We need a small inspection ROV for people who look at dams, quay walls, fish cages and ships' hulls, sold as a kit with its cable reel, a hand controller and a shore-power unit, so it can stay down all day. It works to 150 m with at least 180 m of cable, in fresh and salt water. The pilot must be able to slide sideways, roll, and look straight up or down without leaving the spot. We want about 1 m/s ahead in still water, 5,000 lumens, a 4K picture, and some way to judge a crack's size on screen. People will haul it in by the cable, so take a 245 N pull. If the link dies it must float up by itself.

The bank supply is 48 V DC. If that drops out, leave 45 minutes of ordinary work at 150 W. The pilot's own phone, 145 to 170 mm long, is the screen, with an Ethernet outlet for a second monitor. Deck gear sees rain and spray. The vehicle, ready to dive, must fit a case bay 550 x 400 x 250 mm, and the whole set must stay under 16 kg.

We sell through specialist dealers, about 1,000 sets a year. Some customers will add shore power later, so it has to come off and go on without opening the vehicle, and a dealer must be able to change a propeller with ordinary hex keys. Works cost should land near €2,000 a set. We're a marine instrument maker with a machine shop. Moulds with sliding cores are expensive for us, so use them only where nothing else works, and we have nobody to weld pressure parts.

---

**What 150 m and a hauled cable ask for**

Water at 150 m presses with 15 bar. A 200 m cable meets the reach, but it also lets a careless pilot reach 20 bar, so I check the pressure parts and the floats there too. The other loads are the 245 N cable pull, six thrusters pushing at once, and a vehicle set down on one foot.

**Six motions without a moving camera**

A tilting camera on four thrusters needs a drive and a much larger dome to look straight up and down, and still can't roll the vehicle. Eight thrusters do everything, but add two motors, drivers and sealed leads to a €2,000 kit. Six fixed thrusters are enough if their three pairs point differently:

- The flank pair stands upright, its top leaning 25° inboard.
- The middle pair points ahead, 12° outward and 5° down.
- The rear pair points ahead, 25° outward and 35° up.

At 18 N each, and with the other motions cancelled, that gives 33 N ahead and 51 N up. Drag at 1 m/s, taking the whole 341 x 196 mm front as a flat plate with a coefficient of 1, is 0.5 x 1000 x 0.067 = 33 N. The real shape should need less.

**One dry tube in a flooded shell**

Two 94 mm tubes side by side would push the thrusters out by another 94 mm in all, to about 435 mm, over the 400 mm bay. So one tube holds the battery, boards and camera. It is turned from 6061 aluminium, 94 mm outside and 90 mm inside, and hard anodised.

Buckling decides the wall. Over the 160 mm between the cap spigots, 2.6 E (t/D)^2.5 / (L/D − 0.45 √(t/D)) gives about 75 bar for 2 mm, and only 13 bar for 1 mm. A stainless tube of this size would weigh 0.6 kg more and need 0.8 L more foam to carry it.

Turned caps with two radial O-rings each close the ends, so nothing is welded. Outside pressure pushes them home. Eleven potted leads, the cable neck and the other connectors all enter through the rear cap, and the electronics hang from it on a bent 5052 tray. Once the side frames are unscrewed and laid aside on their leads, the front cap and the tube come off without disturbing a lead.

**Motors that may fill with water**

A shaft seal wears, and six of them would be six leaks. The motors run flooded instead: an epoxy-coated stator, a magnet ring on an aluminium disc, and a 4 mm 316 shaft in two polymer bushes. All six are alike inside, which keeps parts and assembly cheap.

The motor gives 0.023 N m/A x 4.4 A = 0.10 N m, or 47 W at 4500 rpm. An ideal ducted 60 mm propeller with a 30 mm hub needs about 26 W for 18 N, which leaves a believable margin. At the peak of 6.6 A, six motors draw 40 A, inside the battery's 50 A fuse.

The ducts are PA6-GF30, with ring, struts and pylon in one moulding. The holes in the pylon lie across the pull, so this is where I spend a side core. Whether drilling could replace it has to be settled before the moulds are ordered. Thrust acts 52 mm from the longest pylon's foot: 18 x 52 = 940 N mm, or about 51 N on the more loaded screw.

**A frame each side**

Each side has one laser-cut and bent 4 mm 5052 frame, which carries three thrusters and a lamp and ties the two caps together. Bends scatter, so the front tab stands 1.5 mm off its cap and a peelable shim fills the gap. Ear holes are drilled after bending, which keeps the thrusters' places true; their angles rest on the bends.

**Floating up, and floating level**

Shells and wing are 2 to 2.2 mm PC-ABS and flood freely. Rigid polyurethane foam rated for 210 m fills the space around the tube. Six stainless discs of 14 g each in water, two right and four left, set the trim; seats for up to eight more serve sea water.

The estimate is 40 g of spare lift in fresh water. About 1.75 L of foam with a bulk modulus near 125 MPa loses 1.75 x 1.5/125 = 21 mL at 150 m and 28 mL at 200 m, so the vehicle by itself still rises.

**Power down a thin cable**

At 48 V, 150 W needs 3.1 A; at 300 V it needs 0.5 A, and the same copper loses 39 times less. A bought brick in the bank box steps up, and a converter in a 55 mm tube on the vehicle's back steps down to 12.6 V at 12 A. That is to carry the mean load, and the battery carries the peaks.

The tube sits on a rail with four keyholes and one thumb screw, and its short cable unplugs at the hull, so shore power is a dealer add-on. The battery holds 10.8 V x 14.4 Ah = 156 Wh.

**Seeing and measuring**

Two 3000 lm lamps sit in water-cooled aluminium housings at the front corners, turned only 12° outward so that both beams cross the camera's axis. Two red lasers 124 mm apart put a scale on the wall.

**The deck gear**

The drum takes 200 m of 4.6 mm cable at 73% fill, within what plain layers reach. Reel plates are routed from HDPE sheet, which saves a large mould. A sealed slip ring in one hollow axle lets the deck lead leave on the centre line.

The box is a sawn aluminium profile between two laser-cut plates on foam gaskets. The controller is moulded in ABS, with bought sticks for four motions and thumb wheels for roll and sway. Its phone holder opens from 142 to 172 mm.

**Putting it together and taking it apart**

Thrusters and lamps are built first and screwed to the frames. Their leads are threaded through the rear cap, potted, and only then given plugs. The tray is loaded, the tube slid on, and the hull tested under vacuum before the frames close round it. Floats, feet and shells follow, then wing and power tube. Shell screws enter from below.

Board sockets differ by pole count, series or direction wherever a swapped plug could do harm.

**Check against the brief**

- Depth 150 m: met by calculation for the tube, about 75 bar against 15. Caps, windows, seals, the power tube and the bought tether plug, tool socket, hull valve, lasers and sounders are to be pressure tested.
- Cable 180 m: met, 200 m.
- All six motions: met by the thruster directions. Holding the nose straight up or down isn't shown: the righting moment must be worked out against the thrusters' 3.2 N m.
- 1 m/s: to be tested; the cable's drag and the thrust lost at speed are not in the sum, and the 18 N need 12.6 V, which the battery alone gives only when full. Against the flat-plate drag the 33 N leave nothing for them, so both must be worked out and the motors sized to suit.
- Light: met at the LEDs, 6000 lm; what leaves the glass is to be measured. 4K picture: met by the bought camera. Scale: not shown; 1° off parallel shifts a laser dot 17 mm at 1 m, so a jig must align them.
- Cable pull 245 N: met at the neck, 61 N on each of four M3 screws. Pulled sideways at the plug's end, 83 mm from the cap, the worst screw sees about 480 N and the neck 51 MPa; the bought plug's own M10 thread is to be tested that way.
- Set down on one foot: not shown; the rear arm's screws in PC-ABS must be worked out.
- Floats up: met by estimate early in a dive, with a cable that floats in fresh water. Creep and water uptake over a day aren't counted: 1% of the foam's volume is 17.5 g, so they must be measured before release. About 19 g of lift remains at 150 m and 12 g at 200 m, and a long cable even slightly heavier than water would use that up, so each vehicle is trimmed in a tank with its cable in mind. A cable of 16.75 g a metre displaces 16.62 g of fresh water, so 150 m of it, cut off at the top, would pull down with 20 g. This one is therefore ordered to float in fresh water by 0.05 to 0.4 g a metre, not by its weight in air, because a cable only 0.05 mm thinner displaces 0.36 g a metre less. At about 16.4 g a metre, 150 m of it pull up with 33 g. The price is a tug on the tail, at most 0.8 N in fresh water and 1.6 N in the sea with all 200 m out, which the thrusters must hold, and which lifts the tail once they stop. Each batch must be weighed in water, and the rise tested.
- 48 V supply and Ethernet outlet: met, but the outlet works only while the 48 V is on.
- Down all day on the bank supply: not met for the vehicle at a mean load of 150 W: 12 A bring 151 W at 12.6 V but 130 W at the battery's 10.8 V, so the converter must give 14 A, and its 15 A fuse and plugs must be checked for that. Met for the controller. Its own cell holds 2.6 Ah x 3.6 V = 9.4 Wh, and the Wi-Fi module that the phone needs takes about 1 W by itself, so ten hours on the cell are out of reach. The box therefore feeds the controller 5 V at up to 1 A through the link lead, where the modem's pair leaves two of the four poles free. Of these 5 W, charging takes 1.3 W and the Wi-Fi module about 1 W, which leaves 2.7 W for the rest of the board; the hours on the cell alone are to be tested.
- 45 minutes at 150 W: met only from a full battery, about 62 minutes. The need takes 72% of its charge, which peaks, cold or age may not leave, so a warning below that charge must be added. Six thrusters at rated current draw 333 W, so neither battery nor shore power sustains that for long.
- Phones: met for size, 142 to 172 mm, up to 9 mm thick, and as the screen. Nothing else carries the picture from the controller to the phone, so the controller's board has a Wi-Fi module, whose draw is counted in the all-day line above; the picture's delay is to be tested. The jaw pads cover the phone's charging port, so whether its own battery lasts the day is to be tested too.
- Rain and spray: to be tested. Water runs into the controller round its buttons, sticks and thumb wheels, and would stand round the cell up to the wheels' slots, so four 5 mm holes drain the lower shell. The board is lacquered on both faces once its parts are soldered on, neutral silicone buries each plug once its lead is in, and the cell is bought sealed against water, with its vent left free. Whether the sticks, wheels and buttons and the rest of the deck gear bear the wet is to be tested.
- Case bay: met, about 457 x 341 x 196 mm with the power tube and its cable loop.
- Set under 16 kg: met by estimate, 14.1 kg.
- Shore power on and off without opening the vehicle: met. Without it, two more nose weights are needed to level the vehicle.
- Propeller change: to be tested. Two hex socket screws hold each propeller, but on the flank pair the guard comes off first, and its self-tapping screws are bought with a hex socket. The middle propellers come out close to the tail wing, which may have to be unscrewed. A burnt stator is harder, because its lead is potted into the rear cap.
- €2,000: not costed; parts, moulds and labour must be added up first. Six like motors, no shaft seals, straight-opening moulds apart from the ducts, and sheet parts for the reel serve it.

Still open: the flooded bushes will wear in silty water, so their life must be tested, and there is no sacrificial anode, so the vehicle must be rinsed after sea use. Rinsing doesn't protect it during a day's dive, so an anode has to be added.

design.py (build123d, millimetres) builds the pieces and their assembly, and ends with product, the parts list, where each made piece names the folder of its shop programs. Its other words: bodies: what moves as one, the first standing still; joins: how the copies of a body hold; joints: a tree, each at 0 in the pose drawn; stops: copies that meet at the end of a range; springs: their two ends; cables: drawn only; order: each copy with the way it comes from, and how far; show: about six seconds of the product at work; yearly: how many are made in a year; spec: the ratings, loads, sizes and flows of such a product; drives: what moves each axis; balances: it walks, flies, swims or balances. Part 1 of 5:

FILE: design.py
"""Inspection ROV with six canted thrusters, and its shore-power module, tether reel, interface box and hand controller."""

import math
from bisect import bisect
from functools import cache
from itertools import accumulate

from build123d import *


# ---------------------------------------------------------------- Where the units lie
AXIS_HEIGHT = 74  # the vehicle's sizes are measured from its hull axis, where the shells part; the nose is at -y
REEL_AT = (583, 375.5, 120)
BOX_AT, BOX_TURN = (336, -83, 0), -6.5
CONTROLLER_AT = (766, -100, 0)
FREE_PLUG_AT, FREE_PLUG_TURN = (390, -420, 9.5), -3

# ---------------------------------------------------------------- Fasteners
PITCH = {2.5: 0.45, 3: 0.5, 4: 0.7, 5: 0.8, 6: 1}
CLEAR = {2.5: 2.8, 3: 3.4, 4: 4.5, 5: 5.5, 6: 6.6}
PILOT, PILOT_CLEAR = 2.3, 3.2  # for 2.9 self-tapping screws
INSERT_D, INSERT_LENGTH = 5, 6  # M4 heat-set insert
CLINCH_HOLE = 4.2  # M3 self-clinching stand-offs
BOARD_T, BOARD_HOLE = 1.6, 3.2
XT60, XT30, MR30 = (7.2, 2.7), (5, 1.9), (3.5, 1.9)  # pitch and hole of the power plugs, all of the lying type

# ---------------------------------------------------------------- Shells
NOSE_Y, TAIL_Y, SHELL_WALL, SHELL_DRAFT, FULLNESS = -194, 177, 2, 2, 2.8
NOSE_ROUND, TAIL_ROUND = (85, 22), (30, 14)  # lengths over which width and height close
SHELL_ROWS = [  # y, half width, height of the fenders, of the hood, half width of the hood, depth of the crease, depth of the belly
    (NOSE_Y, 123, 27, 27, 86, 0, 25),
    (-170, 123, 30, 31, 88, 2, 30),
    (-140, 124, 36, 39, 70, 5, 41),
    (-95, 125, 43, 52, 57, 6, 52),
    (-25, 119, 47, 53, 47, 6, 53),
    (5, 104, 48, 53, 45, 5, 53),
    (32, 80, 49, 53, 44, 4, 53),
    (60, 74, 49, 53, 44, 3, 53),
    (134, 73, 47, 52, 44, 2, 52),
    (TAIL_Y, 68, 38, 42, 42, 0, 42),
]
BELLY_ROWS = [(NOSE_Y, FULLNESS), (-10, FULLNESS), (45, 5), (TAIL_Y, 5)]  # y, fullness: the belly is squarer aft, where its foam carries the tail
SCOOP_AT, SCOOP_R, SCOOP_FLARE = (126, -58), 47, (6, 3)  # bay of a flank duct; flare at 60 above and below the seam
SCOOP_BEVEL = (27, 35)  # round the bay's rim: the height at which it begins, and its angle from upright
FENDER_SEAM_Y, SEAM_W, SEAM_DEPTH = 14, 1.2, 0.5
SHELL_SCREWS = [(61, -112), (61, -8), (61, 84)]  # through the frames
NOSE_SCREW, PILOT_TOPS = (37, -152), (30, 38, 30, 30)
BOSS_D, WELL_D, WELL_WALL, WELL_FLOOR = 6.4, 6.4, 1.7, 2.5
EAR_GAPS = [(68, -70, -46, -21, 15.5), (62, 27, 61, -11, 16), (55, 110, 138, -35, 0), (56, 108, 166, 0, 15.5)]  # from x, y to y, z to z
TAIL_GAP, PORT_GAP = (76, 28), (62, 43)  # width and height of the ovals for the plugs and round the camera
VENT_SLOTS, VENT_SIZE = [(x, y) for x in (-14, 14) for y in (-60, -50, -40, 40, 50, 60)], (14, 3)  # flood the shells
# Trim weights, 14 g each in water. So many in the right and left well level the vehicle and leave it 40 g light in fresh water; its foam gives up 21 g of that at 150 m
WEIGHT_D, WEIGHT_T, WEIGHTS = 26, 4, (2, 4)
WEIGHT_WELL, WEIGHT_SEAT = (57, -140), -14.5
SPARE_WELL, SPARE_SEAT = (36, 10), -53  # seats under the centre of buoyancy for up to eight more, in sea water

# ---------------------------------------------------------------- Tail wing and feet
WING_Z, WING_WALL, WING_SPAN = 20, 2.2, 122
WING_ROWS = [(0, 138, 192, 14), (45, 118, 187, 13), (85, 98, 170, 10), (WING_SPAN, 112, 146, 6)]  # x, leading y, trailing y, height
WING_SCREWS, WING_FLOAT_Z = [(84, 155), (76, 164.5)], 14.5
FRONT_FOOT_AT, FRONT_FOOT_TOE, FRONT_FOOT_D, FRONT_FOOT_LENGTH, FRONT_FOOT_SCREWS = (87, -118), 15, 28, 84, (-10, 12)
FOOT_STUD_D, FOOT_POST_D = 9, 10.4
REAR_FOOT_AT, REAR_FOOT_D, REAR_FOOT_LENGTH, REAR_FOOT_SCREWS = (108, 76), 25, 66, (-9, 9)
FOOT_ARM_T, ARM_TOP, FOOT_ARM_SCREWS = 4, -53, [(-70, -25), (-50, -17)]  # its two screws in the belly, measured from the foot

# ---------------------------------------------------------------- Pressure hull
HULL_D, HULL_BORE, TUBE_FRONT, TUBE_REAR = 94, 90, -78, 118
FRONT_FACE, REAR_FACE, REAR_FLOOR = -92, 134, 124
SPIGOT_D, SPIGOT_BORE, SPIGOT_LENGTH = 89.92, 82, 18
SEAL_ROOT, SEAL_W, SEAL_PLACES = 86, 3.15, (5.5, 11.5)  # O-rings 85 x 2.5; grooves measured from the shoulder
TIE_X = 39  # M4 screws that tie both caps to the frames
SNOUT_D, SNOUT_BORE, SNOUT_ROOT, PORT_Y = 38, 28, -114, -181  # M38x1
PORT_LAND, PORT_GLASS_D, PORT_GLASS_T, PORT_RING_D, DOME_D = 31, 35, 3, 42, 28
FACE_SEAL_DEPTH = 1.2  # for a cord of 1.5
GLAND_THREAD, SOCKET_THREAD, SEAL_ROOM = 10, 8, 3.8  # M10x1 and M8x1 ports; the recess for the O-ring is so much wider
LEAD_PORTS = {"flank": (28, 17.5), "middle": (13, 18.5), "rear": (28, -17.5), "lamp": (8, 32.5), "sounder": (13, -18.5)}  # x, z on each side; a socket wrench passes between them
LASER_PORT, VALVE_PORT, MODULE_PORT, DEPTH_PORT = (8, -32.5), (-8, -32.5), (23, 0), (-23, 0)
TOOL_SOCKET_ANGLE, TOOL_SOCKET_Y = 40, 126.5
NECK_D, NECK_END, NECK_BORE, NECK_SPIGOT = 16, 181, 5, 8
NECK_FLANGE, NECK_FLANGE_T, NECK_SCREW_R = 29, 3.5, 11  # four screws take the tether's side pull and the plug's torque
FOAM_DENSITY = 0.24
FLOAT_GAP, FLOAT_STEPS = 0.2, {1: 14.5, -1: 16}  # foam fills the upper (1) and lower (-1) shell from this far off the seam; its islands reach the seam
FLOAT_NOSE, FLOAT_WAIST = [(90, -132), (135, -121)], [(135, 79), (56, 79), (56, 89), (135, 89)]
LOWER_WAIST = [(135, 76), (61, 76), (61, 92), (135, 92)]
FLOAT_PLANS = {1: [(24, -178), (49.5, -178), (49.5, -156), (73, -156), *FLOAT_NOSE, *FLOAT_WAIST, (135, 157), (34, 157), (34, 139), (49, 139), (49, 114), (23, 114), (23, 133),
                   (7, 133), (7, -109), (1, -109), (1, -162), (24, -162)],
               -1: [(46, -120), (53.5, -120), (53.5, -110), (68.5, -110), (68.5, -120), (72, -120), (76, -140), (85, -140), *FLOAT_NOSE, *LOWER_WAIST, (135, 108), (21, 108), (21, -92), (46, -92)]}
FLOAT_TAILS = {1: [([(16, 130), (21, 130), (21, 141), (40, 141), (40, 155), (16, 155)], 25), ([(9, 128), (19, 128), (19, 157), (2, 157), (2, 136), (9, 136)], 39.5)],  # plan and level of the blocks between the leads
               -1: [([(21.5, 100), (54, 100), (54, 141), (80, 141), (80, 180), (31, 180), (31, 138), (21.5, 138)], 25), ([(36, 100), (61, 100), (61, 118), (36, 118)], 1),
                    ([(35, 144), (45, 144), (45, 157), (35, 157)], 1), ([(55, 143), (78, 143), (78, 157), (55, 157)], 1)]}
FENDER_ISLAND = [(110, -119), (135, -119), (135, -100), (107, -100)]
FLOAT_ISLANDS = {1: [[(24, -120), (24, -178), (49.5, -178), (49.5, -135), (33, -120)], FENDER_ISLAND, [(71, -42), (135, -42), (135, 13), (71, 13)]],
                 -1: [[(110, -119), (135, -119), (135, -74), (42, -67), (42, -89), (48, -89), (48, -103), (86, -103), (107, -111)], [(40, -34), (135, -42), (135, 26), (52, 26), (52, 66), (135, 62), *LOWER_WAIST, (135, 108), (40, 108)]]}

# ---------------------------------------------------------------- Frames and electronics tray
FRAME_TOP, FRAME_T, FRAME_INNER, CABLE_BUSH = 14, 4, 47.5, (4, 6, 7.5)  # bore, shank and flange of the split bushes in the ears
FRAME_SHIM = 1.5  # the front tab stands so far off the cap; a shim, peeled to the gap as measured, takes up the scatter of the bends
FRAME_TABS = [(FRONT_FACE - FRAME_SHIM, -1), (REAR_FACE, 1)]  # y of the inner face, and the side that the screw comes from
TRAY_TOP, TRAY_T, TRAY_HALF, TRAY_FLANGES, TRAY_TABS = 8, 2, 43.2, (-56, 80), (12.5, -1)
WALL_PAD = (130, 8, 2)  # gap pads on the tray's flanges lead the heat of the boards into the wet tube
FRAME_SHEET, TRAY_SHEET = (FRAME_TOP, FRAME_T, 5), (TRAY_TOP, TRAY_T, 2)  # with the inner radius of the bends
TRAY_RING_D, TRAY_RING_BORE, TRAY_RING_T, TRAY_RING_Y, TRAY_NECK, TRAY_NOSE = 81.6, 62, 6, -69.7, 36.5, 9
CAMERA_BACK, CAMERA_SCREWS, COMPASS_Y = -136, (5, -4), -120
CAMERA_BODY, CAMERA_BARREL = (25, 30), 21  # diameter and length of its body; diameter of the lens barrel
CAMERA_RING, CAMERA_RING_T, CAMERA_VENT = (20.6, 28.6), 3, 0.9  # rubber, squeezed by 12% between barrel and snout; three flats of this depth let the air by
BATTERY_Y, BATTERY_LENGTH, BATTERY_GAP = -2, 146, 2  # it hangs on its bosses, clear of the warm tray
BATTERY_SCREWS = [(x, BATTERY_Y + y) for x in (-12, 12) for y in (-64, 64)]
STACK_Y, STACK_HOLES = 28, [(x, y) for x in (-24, 24) for y in (-26, 4)]
DRIVE_BOARD, DRIVE_Z = (78, 100), 12
MAIN_BOARD, MAIN_BOARD_Y, MAIN_Z = (56, 72), -8, 25.6
MOTOR_PLUG_X, MOTOR_PINS = {"rear": 32, "flank": 19.2, "middle": 6.4}, 36
BATTERY_PINS, MODULE_PINS, FEED_PINS, MAIN_FEED_PINS = (-13, -34), (11.5, -46.5), (-31, -37), (-15.5, -24)  # the module's plug opens aft, the others ahead
MAIN_PLUGS = {"lamp 1": (15, 31), "lasers": (4, 31), "lamp -1": (-15, 31), "tool": (15, 21), "sounder 1": (3.5, 21), "sounder -1": (-7.5, 21), "depth": (-17.5, 21),
              "video": (-2.2, -31), "drive": (8.7, -31), "compass": (17.5, -31)}
# Each pin-out has a socket of its own, so that no lead fits where it would do harm. By piece: series, rows, poles, and the leads that take it
MAIN_SOCKETS = {"Laser plug": ("JST GH", 1, 2, ["lasers"]), "Main plug": ("JST GH", 1, 4, ["drive"]), "Sounder plug": ("JST GH", 1, 5, ["sounder 1", "sounder -1"]),
                "Serial plug": ("JST GH", 1, 6, ["tool", "video"]), "Lamp plug": ("JST GH", 1, 7, ["lamp 1", "lamp -1"]), "Sensor plug": ("JST SH", 1, 4, ["depth", "compass"])}
DRIVE_SIGNAL = (33, -42)
VIDEO_Y, VIDEO_SCREWS, BATTERY_WAY = -48, (-3, 31), (-15, -87)
VIDEO_PAD = (26, 28, 4.5)  # between the module's base plate and the tray: its 5 W leave it about 25 K over the water

# ---------------------------------------------------------------- Thrusters: z along the shaft from the propeller's plane, x toward the hull
THRUSTERS = {  # centre, toe-out, nose-up, droop of the pylon, length of the pylon from the shaft
    "flank": ((127, -58, 10), -90, 65, 0, 52),
    "middle": ((113, 58, 28), 12, -5, 35, 50),
    "rear": ((113, 152, -26), 25, 35, 0, 50),
}
STRUT_Z, HUB_TOP, HUB_D = 10, 13, 30
RING_DUCT = [(30.5, STRUT_Z), (30.9, -8), (31.6, -20), (33.2, -20), (34, STRUT_Z), (33.5, 20), (31.9, 20)]  # radius, z
FLANK_DUCT = [(30.5, STRUT_Z), (30.9, -8), (32.4, -27), (34.2, -27), (34.9, STRUT_Z), (39, 25), (37, 25)]
GUARD = [(34.2, -27), (34, -30), (19, -51), (0, -56)]  # the cone under a flank duct: radius, z
GUARD_WALL, GUARD_STRAP, GUARD_SCREW_R, GUARD_SCREW_ANGLE = 2, 7, 37, 50
STRUTS, GUARD_RIBS, STRUT_W, RIB_W = 3, 15, 3, 1.6
LEAD_Z, LEAD_R, LEAD_WAY, LEAD_SLOT = 7.25, 8, 3.6, 5  # the stator's elbow drops into an open slot of the base, and the lead's bare end goes out through the pylon
PYLON, PYLON_SCREW, PYLON_CORE = (7.6, 22), 7.5, (4.2, 8)
BASE_Z, BASE_D, BASE_PILOT, BASE_PCD, BEARING_TUBE, TUBE_END, BUSH_SEAT = 4.5, 29, 10, 19, 8, -9, 5.5
STATOR_D, STATOR_TOP, STATOR_LENGTH, ROTOR_D, ROTOR_BORE = 20.4, 3.5, 12, 26, 21
DISC_TOP, DISC_STEP, DISC_BACK, DISC_BOSS, SHAFT_D, SHAFT_ENDS, END_PLAY = -10.1, -12, -14, 8, 4, (-18, 20), 0.1
PROP_D, PROP_BORE, PROP_LIP, PROP_TIP, PROP_SCREW_R, BLADES, BLADE_Z, BLADE_EDGE = 60, 26.9, 3.8, -40, 8.3, 3, -2, 0.9
BLADE_ROWS = [(11, 9, 4.8, 2.8), (20, 11.5, 4.3, 2.2), (31, 13.5, 3.4, 1.5)]  # radius, half chord, half rise, thickness
CONE_TIP, CONE_WALL, POCKET_D, SEAT_T = 38, 1.8, 4.8, 2.5

# ---------------------------------------------------------------- Lamps, lasers and sounders
EYE_AT, EYE_TOE, EYE, EYE_DEPTH = (99, -158), 40, (52, 38), 18  # the shroud's face follows the corner of the shells
LAMP_TOE, LAMP_OFFSET, LAMP_SINK, LAMP_FLARE = 12, 3, 7, 20  # the lamp in it looks nearly ahead: both beams cover the camera's axis from 0.2 m before the dome
LAMP_D, LAMP_LENGTH, LAMP_POCKET, LAMP_FLOOR, LAMP_LAND, LAMP_SCREW_R = 28, 22, 19, 16, 21, 9  # M28x1
LAMP_WAY, LAMP_WAY_R, LAMP_CUP = 2.6, 8, (4, 12)  # the lead comes in below the axis, through a potted cup and a notch in the LED's board
LAMP_GLASS_D, LAMP_GLASS_T, BEZEL_D, BEZEL_NOSE, LAMP_FRONT, LED_BOARD_D = 25, 3, 31, 27, 27, 18
LASER_X, LASER_Y, LASER_HEAD, LASER_D, LASER_LENGTH, LASER_RIB_Y = 62, -186, 18, 12, 34, -160
SOUNDERS = {"ahead": (-120, -50), "down": (154, -52)}  # y, z of the socket's mouth
SOUNDER_D, SOUNDER_COLLAR, SOUNDER_SEAT, SOUNDER_TOP = 24, 26, 3, 8  # on their leads they drop into the shell from inside, and sit on their collars

# ---------------------------------------------------------------- Shore-power module
MODULE_Z, MODULE_D, MODULE_BORE, MODULE_NOSE, MODULE_TUBE, MODULE_REAR, COLLAR_D = 89, 55, 51, -88, (-76, 124), 168, 66
MODULE_THREAD, MODULE_SEAL_ROOT, MODULE_SEAL_W, MODULE_SEALS, MODULE_SPIGOT = 53, 47.8, 2.65, (12, 16.5), 22  # M53x1, O-rings 47 x 2
MODULE_GLAND, MODULE_VALVE = (1, 10), (9, -9)
RAIL_TOP, RAIL_T, RAIL_HALF, RAIL_ENDS = 58, 3, 25, (-110, 112)
RAIL_STUDS, RAIL_SLIDE = [(x, y) for x in (-17, 17) for y in (-60, 104)], 8  # with the thumb screw out, the rail slides aft and its keyholes lift off the studs
THUMB_SCREW_Y, POST_D = -101, 9.4
CLAMP_FOOT, CLAMP_SCREW_X, CLAMP_HOLE = 44, 18, 5
SADDLE_Y, SADDLE_W, SADDLE_D, BAND_Y, BAND_W, BAND_D = 32, 24, 64, 68, 44, 60
LUG, SLIT, CLAMP_KNOB_X = (41, 19), (12, 1.5), 35  # of the saddle: reach and depth of its lug, level and width of its slit

# ---------------------------------------------------------------- Reel: z along the drum from its middle
REEL_SIDE, REEL_CORNER, REEL_INSIDE, REEL_PLATE_T = 240, 38, 115.5, 12
BAR_W, BAR_T, BAR_LIP, BAR_END_SCREW, BAR_LIP_SCREW = 42, 13, 3, 15.5, 8
COVER_D, COVER_T, COVER_ROUND, COVER_SCREW, SLIP_RING_THREAD = 200, 6, 2, 63, 20
FLANGE_D, FLANGE_T, CORE_D, CORE_WALL, CORE_HALF, TIE_ROD_R = 222, 3, 120, 3, 104, 54.4
COIL_D, TETHER_D = 206, 4.6
HATCH_D, HATCH_Z = 60, -62  # in the core: a hand plugs the tether into the slip ring
DRAIN_D, DRAIN_R = 8, 53  # through both flanges, flush with the core's bore
SIDE_SCREW = (110, -60)
REEL_BEARING, BEARING_SHOULDER, STUB_FLANGE, STUB_FLANGE_T, STUB_SCREW_R, STUB_BORE = (20, 32, 7), 23.5, 50, 6, 19, 14  # 6804-2RS
SLIP_ROTOR_D, DRIVE_PIN, FORK_SLOT, FORK_LENGTH = 12, (3, 17), 4, 4  # the slip ring's rotor runs free in the stub, whose forked end takes its cross pin round
DRAG_RING, DRAG_T = (70, 86), 10  # soft felt, squeezed by 15%
CRANK_Z, CRANK_T, CRANK_THROW, CRANK_FLATS, CRANK_SEAT, CRANK_ANGLE = 143, 5, 80, 12, 16, 90
KNOB_D, KNOB_LENGTH, KNOB_PIN, KNOB_THREAD = 22, 42, 8, 11

# ---------------------------------------------------------------- Interface box
BOX, BOX_CORNER, BOX_WALL, LID_T, LID_ROUND, LID_SCREW = (142, 100, 79), 7, 3, 3, 2, (64.5, 43.5)
GASKET_T, GASKET_GAP, TOOTHED_WASHER = 1, 0.7, 6  # toothed washers stop the squeeze of the foam at 30% and bite through the anodising
SOCKET_GASKET, SOCKET_GAP, SEALING_WASHER = 0.6, 0.5, 0.5
BOX_SOCKET_AT, BOX_SOCKET_D, BOX_SOCKET_SCREW, BOX_BUTTON_AT, BOX_BUTTON_D = (-43, 0), 16, 12.5, (42, 3), 16
SPREADER, SPREADER_T, SPREADER_SCREWS = (118.5, 64), 6, [(x, z) for x in (-56, 56) for z in (12, 66)]  # 0.85 clear of each boss of the sleeve, with thermal paste on both its faces
BRICK_AT, BRICK, BRICK_SCREWS = (-18, 39), (61, 58, 13), (25.4, 24.1)  # half brick
SUPPLY_GLAND, DECK_GLAND, BOX_LINK = (43, 14), (40, 16), (-4, 45)  # along the wall, height; the supply gland stands in from the corner, clear of its screws
EARTH_AT, BOND_AT, SPREADER_BOND = (58, -12), (58, 14), (30, 62)  # studs for the earth core, and for the leads to sleeve, lid and spreader
BOX_BOARD, BOX_BOARD_AT, BOX_BOARD_Z, BOX_BOARD_HOLES = (80, 66), (-19, 11), 10, [(x, y) for x in (-35, 35) for y in (-28, 28)]
BOX_PLUGS = {"supply": (30, -16), "deck": (30, 9), "switch": (6, -16), "brick": (-14, -16), "boost": (-6, 9), "link": (-21.5, 18), "monitor": (-32, 18)}
BOX_SOCKETS = {"Brick plug": ("Micro-Fit", 2, 2, ["brick"]), "Switch plug": ("Micro-Fit", 1, 3, ["switch"]), "Box power plug": ("Micro-Fit", 2, 4, ["deck", "boost"]),
               "Inlet plug": ("Micro-Fit", 2, 6, ["supply"]), "Box signal plug": ("JST GH", 1, 4, ["link"]), "Monitor plug": ("JST GH", 1, 5, ["monitor"])}

# ---------------------------------------------------------------- Controller
PAD_OUTLINE = [(0, -43), (20, -46), (34, -58), (41, -80), (49, -97), (63, -103), (77, -95), (84, -72), (87, -35), (86, 8), (79, 38), (60, 54), (30, 56), (0, 55)]
PAD_SEAM, PAD_WALL = 21, 2.2
PAD_TOP = [(PAD_SEAM, 0), (28, 0.5), (34, 1.9), (38.5, 4.6), (41.2, 8.2), (42, 11)]  # height, and how far the outline is drawn in there
PAD_BOTTOM = [(PAD_SEAM, 0), (14, 0.5), (8, 1.8), (3.5, 4), (0.8, 6.7), (0, 9)]
STICK_X, STICK_Y, STICK_WELL, STICK_PIVOT = 47, 4, 40, 34
BUTTONS, BUTTON_D, PAD_LEDS = [(0, 0), (-11.5, -19), (11.5, -19)], 10, [(-3.5, -29), (3.5, -29), (0, -19)]  # power, motor lock, camera; link, lock, power
GRIP_FACET, SHOULDER_SEAM = (-79, 30), (5, 32, 12)  # from y, at a slope; how far drawn in, from x, from y
WHEEL_AT, WHEEL_D, WHEEL_T, WHEEL_SCREW, WHEEL_SEAT, WHEEL_BASE_T = (34, 47.5), 24, 8, (11, -11), 14, 2.5  # for roll and sway, under the forefingers
PAD_SCREWS = [(x * s, y) for s in (1, -1) for x, y in ((63, -70), (56, 40))]
PAD_BOARD, PAD_BOARD_Y, PAD_BOARD_Z, PAD_BOARD_HOLES = (144, 66), -3, 23, [(x, y) for x in (-25, 25) for y in (-24, 26)]
PAD_PLUGS = {"link": (-12, 24), "wheels": (0, 24), "cell": (12, 24), "charge": (56, -26)}
PAD_SOCKETS = {"Cell plug": ("JST GH", 1, 2, ["cell"]), "Controller plug": ("JST GH", 1, 4, ["link"]), "Wheel plug": ("JST GH", 1, 5, ["wheels"]), "Charge plug": ("JST GH", 1, 6, ["charge"])}
PAD_CELL_Y, CHARGE_PORT, LINK_PORT, LINK_TURN = -9.5, (63, -103), (-73, 45.5), 48
PAD_DRAIN_D, PAD_DRAINS = 5, [(0, -26), (0, 30), (63, -88), (-63, -88)]  # let the rain out of the lower shell
WIFI_AT, WIFI = (-49, -23), (24, 16, 3)  # on the controller's board, clear of the left stick
LINK_SOCKET, CHARGE_SOCKET = 11, (14.1, 5.1)
SOCKET_NOSE, SOCKET_FLANGE, SOCKET_GROOVE, SOCKET_RIB = 5, 1.7, 1.6, 1.3  # behind its nose each socket has a groove, which a rib of each shell enters
LINK_NECK, CHARGE_NECK = (9, 9), (4, 9)  # height and width in the groove
HINGE, HOLDER_TILT, KNUCKLE_D, ARM_W, CHEEK_W, ARM_SCREWS = (60, 62), 15, 15, 9, 11.5, (17, 28)
HOLDER, HOLDER_FROM, HOLDER_UNDER, HOLDER_WALL = (154, 75, 9.5), 16, 2, 2.2
LEDGE_X, LEDGE, LEDGE_T = 62, (24, 7, 14.5), 3
STAY_D, STAY_R, STAY_ROOT, STAY_END = 2, 2.5, (9, -9, 0), (55, 13.5, -2)  # in the cheek: y, z of its corner, z of its tip; under the ledge: x, y, z of its corner
CHEEK_SCREWS, JAW_RODS, JAW_ROD_Z, JAW_W, JAW_TRAVEL = (23, 31), (39, 68), 5.5, 16, 30
ROD_LENGTH, ROD_THREAD, ROD_IN_JAW = 95, 7, 5.4  # M3 at both ends
JAW_PAD, HOLDER_NUB, HOLDER_LIP = (6, 9, 72), (69, 6), 34  # depth, height under the lip and length of a rubber pad: phones of 142 to 172; x and width; width
GUIDE_RIB, SPRING_D, SPRING_WIRE, SPRING_FITTED, SPRING_FREE = 63, 4.8, 0.6, 69, 83  # both press 9 N shut and 28 N open


# ================================================================ Shapes that many pieces use
UP, DOWN = (0, 0, 1), (0, 0, -1)
SIDES, FLIP = (1, -1), Rot(180, 0, 0)
BASED = (Align.CENTER, Align.CENTER, Align.MIN)


def sin(degrees):
    return math.sin(math.radians(degrees))


def cos(degrees):
    return math.cos(math.radians(degrees))


def tan(degrees):
    return math.tan(math.radians(degrees))


def both(points):
    """Places on the right side, then the same on the left."""
    return [(s * x, y) for s in SIDES for x, y in points]


def ring_of(radius, count, start=0):
    return [(radius * cos(start + 360 * k / count), radius * sin(start + 360 * k / count)) for k in range(count)]


def outline(points, plane=Plane.XY):
    """A closed sketch through points; a third number is the radius of the arc that ends there, positive if it turns left."""
    with BuildSketch(plane) as sketch:
        with BuildLine():
            for a, b in zip(points, points[1:] + points[:1]):
                if len(b) == 3:
                    RadiusArc(a[:2], b[:2], -b[2])
                elif math.dist(a[:2], b) > 1e-6:
                    Line(a[:2], b)
        make_face()
    return sketch.sketch


def half_section(outside, inside=None):
    """The sketch of a round piece. Outside and inside are (diameter, z), with z rising."""
    inside = inside or [(0, outside[0][1]), (0, outside[-1][1])]
    return outline([(d / 2, *rest) for d, *rest in outside + inside[::-1]], Plane.XZ)


def rod(d, z0, z1, at=(0, 0), draft=0):
    """A round bar from z0, where it has the diameter d, to z1; draft in degrees makes it grow on the way."""
    plane, length = Plane((*at, z0), z_dir=UP if z1 > z0 else DOWN), abs(z1 - z0)
    return Solid.make_cone(d / 2, d / 2 + length * sin(draft), length, plane) if draft else Solid.make_cylinder(d / 2, length, plane)


def block(x0, x1, y0, y1, z0, z1):
    return Solid.make_box(abs(x1 - x0), abs(y1 - y0), abs(z1 - z0), Plane((min(x0, x1), min(y0, y1), min(z0, z1))))


def groove(root, z, width):
    return rod(root + 20, z, z + width) - rod(root, z - 1, z + width + 1)


def plain(at, along, d, depth):
    """A drilled hole."""
    return dict(at=tuple(at), along=tuple(along), d=d, depth=depth)


def tapped(at, along, size, length, pitch=None):
    """A tapped hole, drilled three pitches deeper than its thread."""
    step = pitch or PITCH[size]
    return dict(plain(at, along, round(size - step, 2), length + 3 * step), tap=size, tap_depth=length, **({"pitch": pitch} if pitch else {}))


def drilled(holes):
    """What the drill, the tap and the countersink take out."""
    out = []
    for hole in holes:
        d, depth, wide = hole["d"], hole["depth"], hole.get("tap", hole["d"])
        steps = [(wide, 0)] if "countersink" not in hole else [(hole["countersink"], 0), (wide, (hole["countersink"] - wide) / 2)]
        steps += [(wide, hole["tap_depth"]), (d, hole["tap_depth"])] if "tap" in hole else []
        section = half_section([(steps[0][0], -0.5), *steps, (d, depth), (0, depth + 0.3 * d)])
        out.append(Solid.revolve(section.face(), 360, Axis.Z).moved(Plane(hole["at"], z_dir=hole["along"]).location))
    return out


def ear(face, normal, sheet, width, beyond, holes=()):
    """A tab folded down from a level sheet. Its outer side lies on the point face and looks along normal; it runs on past that point by beyond."""
    face, normal, (top, thick, inside) = Vector(face), Vector(normal), sheet
    radius = inside + thick
    angle, out = math.degrees(math.acos(normal.Z)), Vector(normal.X, normal.Y).normalized()
    leg = out * cos(angle) - Vector(UP) * sin(angle)
    inner = face - normal * radius
    rise = (top - radius - inner.Z) / sin(angle)
    centre, across = inner - leg * rise, Vector(-out.Y, out.X)
    return dict(centre=centre, out=out, across=across, leg=leg, normal=normal, angle=angle, radius=radius, thick=thick, width=width, length=rise + beyond,
                holes=[((Vector(p) - centre).dot(across), (Vector(p) - centre).dot(leg), d) for p, d in holes])


def sheet_plan(items):
    """The flat part of a bent sheet: corners, and the root of each ear, anticlockwise."""
    ends = lambda e: [tuple(e["centre"] + e["across"] * (s * e["width"] / 2))[:2] for s in (-1, 1)]
    return [p for item in items for p in (ends(item) if isinstance(item, dict) else [item])]


EAR_CORNER = 3


def folded(e):
    """The bend and the leg of an ear."""
    with BuildPart() as part:
        with BuildSketch(Plane(e["centre"], x_dir=e["across"], z_dir=-e["out"])):
            with Locations((0, e["thick"] / 2 - e["radius"])):
                Rectangle(e["width"], e["thick"])
        revolve(axis=Axis(e["centre"], e["across"]), revolution_arc=e["angle"])
        with BuildSketch(Plane(e["centre"] + e["normal"] * e["radius"], x_dir=e["across"], z_dir=-e["normal"])) as leg:
            Rectangle(e["width"], e["length"], align=(Align.CENTER, Align.MIN))
            fillet(leg.vertices().group_by(Axis.Y)[-1], EAR_CORNER)
            for u, v, d in e["holes"]:
                with Locations((u, v)):
                    Circle(d / 2, mode=Mode.SUBTRACT)
        extrude(amount=e["thick"])
    return part.part


def eased(rows, x):
    """The sizes at x, on curves that pass through the rows and never overshoot them."""
    k = min(max(bisect([r[0] for r in rows], x) - 1, 0), len(rows) - 2)
    rate = lambda i: [(b - a) / (rows[i + 1][0] - rows[i][0]) for a, b in zip(rows[i], rows[i + 1])]
    slope = lambda i: [2 * p * q / (p + q) if p * q > 0 else 0 for p, q in zip(rate(max(i - 1, 0)), rate(min(i, len(rows) - 2)))]
    h = rows[k + 1][0] - rows[k][0]
    t = (x - rows[k][0]) / h
    return [(1 + 2 * t) * (1 - t) ** 2 * a + t * (1 - t) ** 2 * h * p + t * t * (3 - 2 * t) * b + t * t * (t - 1) * h * q
            for a, b, p, q in zip(rows[k], rows[k + 1], slope(k), slope(k + 1))][1:]


def spaced(points, count):
    """count + 1 points at even steps along a fine polyline."""
    run = [0, *accumulate((b - a).length for a, b in zip(points, points[1:]))]
    spots = [(bisect(run, s := run[-1] * k / count) - 1, s) for k in range(1, count)]
    return [points[0], *(points[i] + (points[i + 1] - points[i]) * ((s - run[i]) / (run[i + 1] - run[i])) for i, s in spots), points[-1]]


def curve(points, count):
    """A spline that follows a fine polyline."""
    knots = spaced(points, count)
    step = sum((b - a).length for a, b in zip(points, points[1:])) / count
    ways = [(points[1] - points[0]).normalized() * step, (points[-1] - points[-2]).normalized() * step]
    return Edge.make_spline(knots, ways, parameters=list(range(count + 1)), scale=False)


def shoulder(half, high, lean, upto=0.0, fullness=FULLNESS):
    """Points (across, up) on a full, rounded quarter, from its widest place inward as far as upto; lean is its draft."""
    turn = math.acos((upto / half) ** (fullness / 2))
    turns = [turn * (k / 80) ** 1.5 for k in range(81)]
    rises = [math.sin(t) ** (2 / fullness) for t in turns]
    return [((half - min(lean * high, 0.3 * half) * r) * max(math.cos(t), 0) ** (2 / fullness), high * r) for t, r in zip(turns, rises)]


# ================================================================ Shells, wing, floats and feet
def closing(distance, length):
    return math.sqrt(1 - (1 - min(max(distance, 0) / length, 1)) ** 2)


def shell_sizes(y, wall=0.0):
    """Half width, fender, hood, hood's half width, crease and belly at y, on the skin or wall inside it."""
    if wall:
        near = [(shell_sizes(y + wall * sin(a)), wall * cos(a)) for a in range(-90, 91, 6)]
        half, fender, hood, belly = (min(sizes[i] - inward for sizes, inward in near) for i in (0, 1, 2, 5))
        skin = shell_sizes(y)
        return half, fender, hood, min(skin[3], 0.75 * half), skin[4], belly
    half, fender, hood, crease_x, crease, belly = eased(SHELL_ROWS, y)
    wide, high = (closing(y - NOSE_Y, a) * closing(TAIL_Y - y, b) for a, b in zip(NOSE_ROUND, TAIL_ROUND))
    return half * wide, fender * high, hood * high, crease_x * wide, crease * high, belly * high


def shell_section(y, wall, side, past):
    """The outline across the upper (1) or lower (-1) shell at y; it begins past the seam."""
    half, fender, hood, crease_x, crease, belly = shell_sizes(y, wall)
    steep = min(math.hypot(1, (shell_sizes(y + 0.2, wall)[0] - shell_sizes(y - 0.2, wall)[0]) / 0.4), 4)
    lean = sin(SHELL_DRAFT) * steep
    place = lambda points, s: [Vector(s * x, y, side * (z - past)) for x, z in points]
    if side < 0:
        quarter = shoulder(half, belly + past, lean, fullness=eased(BELLY_ROWS, y)[0])
        edges = [curve(place(quarter, 1) + place(quarter[-2::-1], -1), 20)]
    else:
        flank = shoulder(half, fender + past, lean, crease_x)
        x0 = flank[-1][0]
        flank = [(x, z - crease * (1 - min((x - x0) / (0.55 * (half - x0)), 1)) ** 2) for x, z in flank]
        z0 = flank[-1][1]
        crown = [(x0 * k / 40, hood + past - (hood + past - z0) * abs(k / 40) ** 2.4) for k in range(40, -41, -1)]
        edges = [curve(place(flank, 1), 9), curve(place(crown, 1), 8), curve(place(flank[::-1], -1), 9)]
    return Wire([*edges, Edge.make_line((-half, y, -side * past), (half, y, -side * past))])


def scoop(wall, s):
    r, (start, angle) = SCOOP_R + wall, SCOOP_BEVEL
    knee = start - wall * tan(angle / 2)
    rim = r + SCOOP_FLARE[0] * knee / 60
    section = half_section([(2 * (r + SCOOP_FLARE[1]), -60), (2 * r, 0), (2 * rim, knee), (2 * (rim + (60 - knee) * tan(angle)), 60)])
    return Solid.revolve(section.face(), 360, Axis.Z).moved(Pos(s * SCOOP_AT[0], SCOOP_AT[1]) * Rot(0, 0, 90 - 90 * s))


@cache
def shell_body(side, wall=0.0, past=0.0):
    """The solid inside the upper (1) or lower (-1) skin, or wall further in."""
    first, last = NOSE_Y + wall + 0.5, TAIL_Y - wall - 0.5
    ys = [first + (last - first) * (1 - cos(k * 0.6)) / 2 for k in range(301)]
    stations = spaced([Vector(sizes[0], y, sizes[2]) for y in ys for sizes in [shell_sizes(y, wall)]], 38)
    body = Solid.make_loft([shell_section(p.Y, wall, side, past) for p in stations])
    return body.cut(*(scoop(wall, s) for s in SIDES))


def eye_plane(s):
    """The middle of a shroud's face; z runs along the lamp's beam, x to the flank."""
    return Plane((s * EYE_AT[0], EYE_AT[1], 0), x_dir=(s * cos(LAMP_TOE), sin(LAMP_TOE), 0), z_dir=(s * sin(LAMP_TOE), -cos(LAMP_TOE), 0))


def eye_slant(z):
    """In a shroud's frame, the plane through z that is parallel to its face."""
    return Plane(Pos(0, 0, z) * Rot(0, EYE_TOE - LAMP_TOE, 0))


def lengthwise(y=0, x=0, z=0):
    """Places a round piece with its z along the vehicle; its y then points down."""
    return Plane((x, y, z), x_dir=(1, 0, 0), z_dir=(0, 1, 0)).location


def seam_gaps():
    """The openings that both shells share: camera, lasers, lamps, the frames' ears and the tail."""
    with BuildSketch(Plane.XZ.offset(-PORT_Y - 14)) as port:
        Ellipse(PORT_GAP[0] / 2, PORT_GAP[1] / 2)
    gaps = [Solid.extrude(port.sketch.face(), (0, -100, 0))]
    for s in SIDES:
        gaps.append(lengthwise(x=s * LASER_X) * rod(LASER_HEAD + 0.6, NOSE_Y - 80, LASER_Y + 16))
        with BuildSketch(Plane(eye_plane(s).location * eye_slant(-EYE_DEPTH - 1).location)) as window:
            Ellipse(EYE[0] / 2 + 0.4, EYE[1] / 2 + 0.4)
        gaps.append(Solid.extrude(window.sketch.face(), eye_plane(s).z_dir * 160))
        for x, y0, y1, z0, z1 in EAR_GAPS:
            slant = [(y0 + abs(z0) * sin(2), z0), (y1 - abs(z0) * sin(2), z0), (y1, 0), (y1 - z1 * sin(2), z1), (y0 + z1 * sin(2), z1), (y0, 0)]
            gaps.append(Solid.extrude(outline(slant, Plane.YZ.offset(s * x)).face(), (s * (220 - x), 0, 0)))
    with BuildSketch(Plane.XZ.offset(12 - TAIL_Y)) as tail:
        Ellipse(TAIL_GAP[0] / 2, TAIL_GAP[1] / 2)
    return gaps + [Solid.extrude(tail.sketch.face(), (0, 100, 0))]


def laser_ribs(side):
    return [Solid.make_loft([Wire.make_rect(18 + 2 * t, t, Plane((s * LASER_X, LASER_RIB_Y, z))) for z, t in ((side * 0.3, 1.4), (side * 40, 2.3))])
            - lengthwise(x=s * LASER_X) * rod(LASER_D + 0.1, LASER_RIB_Y - 5, LASER_RIB_Y + 5) for s in SIDES]


RAIL_POSTS = RAIL_STUDS + [(0, THUMB_SCREW_Y)]
POST_TOP = RAIL_TOP - RAIL_T
TOOL_SOCKET_WAY = Vector(sin(TOOL_SOCKET_ANGLE), 0, cos(TOOL_SOCKET_ANGLE))


def upper_pockets():
    """What is moulded into the upper shell from outside: seats of the inserts, and the hole for the tool socket."""
    socket = TOOL_SOCKET_WAY * (HULL_D / 2 + 8)
    return [rod(INSERT_D, POST_TOP - INSERT_LENGTH - 0.5, 70, p) for p in RAIL_POSTS] + [rod(27, 26, 70, (socket.X, TOOL_SOCKET_Y), 1.5)]


def upper_pilots():
    return [rod(PILOT + 0.1, FRAME_TOP - 1, top, p, -0.5) for p, top in zip(both(SHELL_SCREWS + [NOSE_SCREW]), 2 * PILOT_TOPS)]


def make_upper_shell():
    room = shell_body(1, SHELL_WALL, 1)
    bosses = [rod(BOSS_D, FRAME_TOP, 60, p, 0.6) for p in both(SHELL_SCREWS + [NOSE_SCREW])]
    bosses += [rod(POST_D, POST_TOP - INSERT_LENGTH - 2, POST_TOP, p, 1) for p in RAIL_POSTS]
    seams = [block(s * 48, s * 130, FENDER_SEAM_Y, FENDER_SEAM_Y + SEAM_W, 4, 60) - shell_body(1, SEAM_DEPTH, 1) for s in SIDES]
    with BuildPart() as part:
        add(shell_body(1))
        add(room.cut(*bosses, *laser_ribs(1)), mode=Mode.SUBTRACT)
        add([rod(POST_D - 0.6, POST_TOP, POST_TOP - INSERT_LENGTH - 1, p, 1.5) for p in RAIL_POSTS])
        add(seams + seam_gaps() + upper_pockets(), mode=Mode.SUBTRACT)
        add(upper_pilots(), mode=Mode.SUBTRACT)
    return part.part


def front_foot_place(s):
    """The middle of a front foot; its z points aft and its y down."""
    return Pos(s * FRONT_FOOT_AT[0], FRONT_FOOT_AT[1], FRONT_FOOT_D / 2 - AXIS_HEIGHT) * Rot(0, 0, -s * FRONT_FOOT_TOE) * lengthwise()


FOOT_POSTS = both([(FRONT_FOOT_AT[0] + v * sin(FRONT_FOOT_TOE), FRONT_FOOT_AT[1] + v * cos(FRONT_FOOT_TOE)) for v in FRONT_FOOT_SCREWS])
FOOT_TOP = FRONT_FOOT_D - AXIS_HEIGHT
ARM_POSTS = both([(REAR_FOOT_AT[0] + x, REAR_FOOT_AT[1] + y) for x, y in FOOT_ARM_SCREWS])
ARM_UNDER = ARM_TOP - FOOT_ARM_T
WELLS = [(p, FRAME_TOP - FRAME_T) for p in both(SHELL_SCREWS)] + [(p, FRAME_TOP) for p in both([NOSE_SCREW])]
WEIGHT_SEATS = [(p, z) for spot, z in ((WEIGHT_WELL, WEIGHT_SEAT), (SPARE_WELL, SPARE_SEAT)) for p in both([spot])]
WEIGHT_BORE, WEIGHT_WALL, INSERT_BOSS = WEIGHT_D + 0.6, 2, INSERT_LENGTH + 2.5


def lower_pockets():
    """What is moulded into the lower shell from outside: wells for screws and weights, pilot holes, the sounders' sockets and the flood slots."""
    pockets = [rod(WELL_D, top - WELL_FLOOR, -70, p, 0.6) for p, top in WELLS] + [rod(PILOT_CLEAR, top - WELL_FLOOR - 1, top + 1, p) for p, top in WELLS]
    pockets += [rod(PILOT + 0.1, ARM_TOP - 2, ARM_TOP + 10, p, -0.55) for p in ARM_POSTS]
    pockets += [rod(SOUNDER_D + 0.1, z + SOUNDER_SEAT, z - 20, (0, y), 0.6) for y, z in SOUNDERS.values()]
    pockets += [rod(WEIGHT_BORE, z, -70, p, 1) for p, z in WEIGHT_SEATS[:2]] + [rod(INSERT_D, z + INSERT_LENGTH + 0.5, z - 1, p) for p, z in WEIGHT_SEATS]
    with BuildSketch(Plane.XY.offset(-70)) as slots:
        with Locations(*VENT_SLOTS):
            SlotOverall(*VENT_SIZE)
    return pockets + [Solid.extrude(face, (0, 0, 24)) for face in slots.sketch.faces()]


def foot_wells():
    return [rod(WELL_D, FOOT_TOP + 2, -20, p, 1) for p in FOOT_POSTS] + [rod(PILOT_CLEAR, FOOT_TOP - 0.5, FOOT_TOP + 3, p) for p in FOOT_POSTS]


def sounder_seats():
    return [rod(SOUNDER_COLLAR + 0.2, z + SOUNDER_SEAT, z + 24, (0, y), 1) for y, z in SOUNDERS.values()]


def make_lower_shell():
    room = shell_body(-1, SHELL_WALL, 1)
    towers = [rod(WELL_D + 2 * WELL_WALL, top, -60, p, 0.6) for p, top in WELLS]
    towers += [rod(BOSS_D, ARM_TOP + 11.5, -60, p, 1) for p in ARM_POSTS]
    towers += [rod(SOUNDER_COLLAR + 3.6, z + SOUNDER_SEAT + 2, -60, (0, y), 1) for y, z in SOUNDERS.values()]
    towers += [rod(WEIGHT_BORE + 2 * WEIGHT_WALL, z + WEIGHT_WALL, -60, p, 1) for p, z in WEIGHT_SEATS[:2]] + [rod(POST_D - 0.6, z + INSERT_BOSS, z - 1, p, 1) for p, z in WEIGHT_SEATS]
    posts = [rod(FOOT_POST_D, FOOT_TOP - 1.5, -25, p, 1) for p in FOOT_POSTS] + [rod(POST_D, z, z + INSERT_BOSS, p, 1) for p, z in WEIGHT_SEATS[2:]]
    posts += [rod(BOSS_D + 1.6, ARM_TOP, -36, p, 2) for p in ARM_POSTS]
    posts += [rod(SOUNDER_COLLAR + 4, z, z + 18, (0, y), 2) for y, z in SOUNDERS.values()]
    with BuildPart() as part:
        add(shell_body(-1))
        add(posts)
        add(room.cut(*towers, *laser_ribs(-1)), mode=Mode.SUBTRACT)
        add([rod(WELL_D + 2 * WELL_WALL, top, -1, p, 0.6) for p, top in WELLS])
        add([front_foot_place(s) * rod(FRONT_FOOT_D, -25, 25) for s in SIDES] + seam_gaps(), mode=Mode.SUBTRACT)
        add(lower_pockets() + foot_wells() + sounder_seats(), mode=Mode.SUBTRACT)
    return part.part

@cache
def wing_body(wall=0.0, past=0.0):
    sections = []
    for k in range(-10, 11):
        x = (WING_SPAN - wall) * k / 10
        front, back, high = eased([(-a, *rest) for a, *rest in WING_ROWS[:0:-1]] + WING_ROWS, x)
        quarter = shoulder((back - front) / 2 - 1.3 * wall, high - wall + past, sin(6))
        points = [Vector(x - math.copysign(v * sin(3), k) * (abs(k) == 10), (front + back) / 2 + s * u, WING_Z - past + v) for s, run in ((1, quarter), (-1, quarter[-2::-1])) for u, v in run]
        sections.append(Wire([curve(points, 16), Edge.make_line(points[-1], points[0])]))
    return Solid.make_loft(sections)


def wing_bay(level=WING_Z, draft=0):
    """Where the tail of the upper shell, as wide as it is at level, stands in the wing."""
    edge = []
    for y in [85 + (TAIL_Y - 85.8) * sin(k * 1.5) for k in range(61)]:
        half, fender = shell_sizes(y)[:2]
        if fender > level + 4:
            edge.append((half * (1 - (level / fender) ** FULLNESS) ** (1 / FULLNESS) + 1, y + 1))
    rims = []
    for rise in (-10, 30):
        points = [Vector(s * (x + rise * sin(draft)), y + rise * sin(draft), level + rise) for s, run in ((1, edge), (-1, edge[::-1])) for x, y in run]
        rims.append(Wire([curve(points, 24), Edge.make_line(points[-1], points[0])]))
    return Solid.make_loft(rims, ruled=True) if draft else Solid.extrude(Face(rims[0]), (0, 0, 40))


def wing_wells():
    return [rod(WELL_D, FRAME_TOP + WELL_FLOOR, 45, p, 1) for p in both(WING_SCREWS)] + [rod(CLEAR[3], FRAME_TOP - 1, FRAME_TOP + 4, p) for p in both(WING_SCREWS)]


def make_tail_wing():
    with BuildPart() as part:
        add(wing_body())
        add(wing_body(WING_WALL, 1).cut(*(rod(WELL_D + 3, FRAME_TOP, 40, p, 1) for p in both(WING_SCREWS))), mode=Mode.SUBTRACT)
        add([rod(WELL_D + 3, FRAME_TOP, WING_Z + 1, p, 1) for p in both(WING_SCREWS)])
        add(wing_wells() + [wing_bay()], mode=Mode.SUBTRACT)
    return part.part


def make_wing_float():
    """Foam under the wing lifts the tail."""
    notch = WELL_D / 2 + 2
    with BuildPart() as part:
        add(wing_body(WING_WALL + FLOAT_GAP, WING_Z - WING_FLOAT_Z))
        add(wing_bay(WING_FLOAT_Z - 8, 1.5), mode=Mode.SUBTRACT)
        for s in SIDES:
            a, b = (Vector(s * x, y, WING_FLOAT_Z) for x, y in WING_SCREWS)
            with BuildSketch(Plane((a + b) / 2, x_dir=(a - b) * s, z_dir=UP)):
                with Locations((0, 20 - notch)):
                    RectangleRounded((a - b).length + 2 * notch, 40, notch)
            extrude(amount=25, taper=-1, mode=Mode.SUBTRACT)
    return part.part


def make_trim_weight():
    with BuildPart() as part:
        Cylinder(WEIGHT_D / 2, WEIGHT_T, align=BASED)
        Hole(CLEAR[5] / 2)
    return part.part


def drafted(plan, z0, z1, draft):
    """A prism on a polygon at z0 that grows by draft degrees on its way to z1."""
    wire = outline(plan, Plane.XY.offset(z0)).wire()
    return Solid.make_loft([wire, wire.offset_2d(abs(z1 - z0) * sin(draft), Kind.INTERSECTION).moved(Pos(0, 0, z1 - z0))], ruled=True)


def float_room(side):
    """What hull, frames and bosses leave free for the right float in the upper (1) or lower (-1) shell."""
    with BuildPart() as room:
        add(drafted(FLOAT_PLANS[side], side * FLOAT_STEPS[side], side * 60, 1))
        add([drafted(island, side * FLOAT_STEPS[side], side, -1) for island in FLOAT_ISLANDS[side]])
        add([drafted(plan, side * level, side * 60, 1) for plan, level in FLOAT_TAILS[side]])
        add(lengthwise() * rod(HULL_D + 3 * FLOAT_GAP, FRONT_FACE - 5, REAR_FACE + 1), mode=Mode.SUBTRACT)
        add([lengthwise() * rod(SNOUT_D + 2, SNOUT_ROOT - 2, y, draft=flare) for y, flare in ((NOSE_Y, 0), (FRONT_FACE, 40))], mode=Mode.SUBTRACT)
        tower = WELL_D + 2 * WELL_WALL
        holes = {1: [(BOSS_D + 1.5, SHELL_SCREWS[:2]), (tower - 0.8, [NOSE_SCREW]), (POST_D + 0.5, RAIL_STUDS[2:])],
                 -1: [(tower + 1.7, SHELL_SCREWS), (BOSS_D + 2, FOOT_POSTS[:2] + ARM_POSTS[:2]), (POST_D + 0.5, [SPARE_WELL])]}[side]
        add([rod(d, side * 62, 0, p, 1) for d, places in holes for p in places], mode=Mode.SUBTRACT)
    return room.part


@cache
def float_body(side):
    with BuildPart() as part:
        add(shell_body(side, SHELL_WALL + FLOAT_GAP, 1))
        add(float_room(side), mode=Mode.INTERSECT)
    return part.part


def make_upper_right_float():
    return float_body(1)


def make_upper_left_float():
    return mirror(float_body(1), Plane.YZ)


def make_lower_right_float():
    return float_body(-1)


def make_lower_left_float():
    return mirror(float_body(-1), Plane.YZ)


FRONT_FOOT = [(FOOT_STUD_D + 2, -FRONT_FOOT_LENGTH / 2), (FRONT_FOOT_D, 20 - FRONT_FOOT_LENGTH / 2, 28), (FRONT_FOOT_D, 18), (8, FRONT_FOOT_LENGTH / 2, 34)]
FRONT_FOOT_HOLES = [plain((0, -FRONT_FOOT_D / 2, z), (0, 1, 0), PILOT, 12) for z in FRONT_FOOT_SCREWS] + [plain((0, 0, -FRONT_FOOT_LENGTH / 2), UP, 3.7, 19)]
REAR_FOOT = [(8, -REAR_FOOT_LENGTH / 2), (REAR_FOOT_D, 13 - REAR_FOOT_LENGTH / 2, 14.5), (REAR_FOOT_D, REAR_FOOT_LENGTH / 2 - 13), (8, REAR_FOOT_LENGTH / 2, 14.5)]
REAR_FOOT_FLAT = (ARM_UNDER + AXIS_HEIGHT - REAR_FOOT_D / 2, 30)  # the seat for its arm: distance from the axis, length
REAR_FOOT_HOLES = [plain((0, -REAR_FOOT_FLAT[0], z), (0, 1, 0), PILOT, 10) for z in REAR_FOOT_SCREWS]


def make_front_foot():
    with BuildPart() as part:
        revolve(half_section(FRONT_FOOT), Axis.Z)
        add(drilled(FRONT_FOOT_HOLES), mode=Mode.SUBTRACT)
    return part.part


def make_rear_foot():
    with BuildPart() as part:
        revolve(half_section(REAR_FOOT), Axis.Z)
        with Locations((0, -REAR_FOOT_FLAT[0])):
            Box(REAR_FOOT_D, 10, REAR_FOOT_FLAT[1], align=(Align.CENTER, Align.MAX, Align.CENTER), mode=Mode.SUBTRACT)
        add(drilled(REAR_FOOT_HOLES), mode=Mode.SUBTRACT)
    return part.part


def make_foot_arm():
    x, y = FOOT_ARM_SCREWS[0]
    with BuildPart() as part:
        with BuildSketch() as sketch:
            Polygon((9, -14.5), (9, 14.5), (-11, 14.5), (x - 6, y + 4), (x - 6, y - 9), (-14, -14.5), align=None)
            fillet(sketch.vertices(), 3)
            with Locations(*[(0, y) for y in REAR_FOOT_SCREWS], *FOOT_ARM_SCREWS):
                Circle(PILOT_CLEAR / 2, mode=Mode.SUBTRACT)
        extrude(amount=FOOT_ARM_T)
    return part.part


# ================================================================ Thrusters
def thruster_plane(kind, s):
    """z runs along the shaft to the nose cone, x along the pylon to the hull."""
    (x, y, z), toe, up, droop, _ = THRUSTERS[kind]
    shaft = Vector(sin(toe) * cos(up), -cos(toe) * cos(up), sin(up))
    inboard = (Vector(-1, 0, 0) + shaft * shaft.X).normalized() if kind == "flank" else Vector(-cos(toe), -sin(toe), 0)
    pylon = inboard * cos(droop) + shaft.cross(inboard) * sin(droop)
    flip = lambda v: (s * v.X, v.Y, v.Z)
    return Plane((s * x, y, z), x_dir=flip(pylon), z_dir=flip(shaft))


MOTOR_SCREWS = ring_of(BASE_PCD / 2, 4, 45)  # the first and third also hold the nose cone


def pylon_cores(reach):
    """Pilot holes and lead way in a pylon."""
    pad = Plane((reach, 0, LEAD_Z), x_dir=UP, z_dir=(-1, 0, 0))
    depth = reach - 34
    with BuildPart() as cores:
        with BuildSketch(pad):
            SlotOverall(*PYLON_CORE[::-1])
        extrude(amount=depth, taper=0.6)
        add([pad.location * rod(PILOT + 0.1, 0, depth, (s * PYLON_SCREW, 0), -0.55) for s in SIDES])
        add(pad.location * rod(LEAD_WAY, 1, reach - 29.5))
    return cores.solids()


GUARD_SCREWS = [(GUARD_SCREW_R * cos(GUARD_SCREW_ANGLE), s * GUARD_SCREW_R * sin(GUARD_SCREW_ANGLE)) for s in SIDES]


def duct(section, kind, ribs=STRUTS, bosses=()):
    reach, throat = THRUSTERS[kind][4], section[0][0]
    bore = [(2 * r, z) for r, z in (section[2], section[1], section[0], section[-1])]
    with BuildPart() as part:
        with BuildSketch(Plane((reach, 0, LEAD_Z), x_dir=(0, 1, 0), z_dir=(-1, 0, 0))):
            RectangleRounded(*PYLON, 3)
        extrude(amount=reach - throat + 1, taper=-1)
        if bosses:
            add([rod(BOSS_D - 0.8, section[2][1], section[-1][1], p, 0.6) for p in bosses])
        revolve(Rot(0, 0, 90) * half_section(bore), Axis.Z, mode=Mode.SUBTRACT)
        revolve(outline(section, Plane.YZ), Axis.Z)
        add(rod(HUB_D, HUB_TOP, STRUT_Z, draft=2))
        for k in range(ribs):
            wide = STRUT_W if k % (ribs // STRUTS) == 0 else RIB_W
            ends = [outline([(-wide / 2, STRUT_Z), (wide / 2, STRUT_Z), (wide / 2 - high * sin(1.5), STRUT_Z + high), (high * sin(1.5) - wide / 2, STRUT_Z + high)], Plane.YZ.offset(r)).wire()
                    for r, high in ((HUB_D / 2 - 1, 2.4), (throat + 2.4, 7.5 if section is RING_DUCT else 5))]
            add(Solid.make_loft(ends, ruled=True).rotate(Axis.Z, 360 * k / ribs))
        add([rod(BASE_PILOT, STRUT_Z, HUB_TOP)] + [rod(CLEAR[2.5], STRUT_Z, HUB_TOP, p) for p in MOTOR_SCREWS], mode=Mode.SUBTRACT)
        add([*pylon_cores(reach), *(rod(PILOT + 0.1, section[2][1], section[2][1] + 22, p, -0.5) for p in bosses)], mode=Mode.SUBTRACT)
    return part.part


def make_flank_duct():
    return duct(FLANK_DUCT, "flank", bosses=GUARD_SCREWS)


def make_middle_duct():
    return duct(RING_DUCT, "middle", GUARD_RIBS)


def make_rear_duct():
    return duct(RING_DUCT, "rear")


GUARD_TOP, GUARD_SEAT = GUARD[0][1], GUARD[1][1]


def guard_body(wall=0.0, past=0.0):
    (r0, z0), (r1, z1), (r2, z2), (_, z3) = GUARD
    return Solid.revolve(outline([(0, z3 + wall), (r2 - 0.6 * wall, z2 + 0.9 * wall, 36), (r1 - 1.1 * wall, z1), (r0 - wall, z0 + past), (0, z0 + past)], Plane.XZ).face(), 360, Axis.Z)


def guard_windows():
    with BuildSketch(Plane.XY.offset(GUARD_SEAT)) as windows:
        Circle(GUARD[1][0] - 1.1 * GUARD_WALL - 0.3)
        Circle(GUARD[2][0] - 1.5, mode=Mode.SUBTRACT)
        with PolarLocations(20, STRUTS, 60):
            Rectangle(40, GUARD_STRAP, mode=Mode.SUBTRACT)
    return [extrude(face, 25, dir=DOWN, taper=1, mode=Mode.PRIVATE).solid() for face in windows.sketch.faces()]


def make_flank_guard():
    with BuildPart() as part:
        add(guard_body())
        add([rod(BOSS_D, GUARD_TOP, GUARD_SEAT, p, -2) for p in GUARD_SCREWS])
        add([guard_body(GUARD_WALL, 1), *guard_windows(), *(rod(PILOT_CLEAR, GUARD_TOP, GUARD_SEAT - 5, p) for p in GUARD_SCREWS)], mode=Mode.SUBTRACT)
    return part.part


MOTOR_BASE = [(BEARING_TUBE - 0.64, TUBE_END), (BEARING_TUBE - 0.04, TUBE_END + 0.3), (BEARING_TUBE - 0.04, STATOR_TOP), (BEARING_TUBE + 2, STATOR_TOP), (BEARING_TUBE + 2, BASE_Z),
              (BASE_D - 0.6, BASE_Z), (BASE_D, BASE_Z + 0.3), (BASE_D, STRUT_Z - 0.3), (BASE_D - 0.6, STRUT_Z), (BASE_PILOT - 0.2, STRUT_Z), (BASE_PILOT - 0.2, HUB_TOP - 0.3), (BASE_PILOT - 0.8, HUB_TOP)]
MOTOR_BASE_HOLES = [tapped((*p, STRUT_Z), DOWN, 2.5, STRUT_Z - BASE_Z + 1) for p in MOTOR_SCREWS]
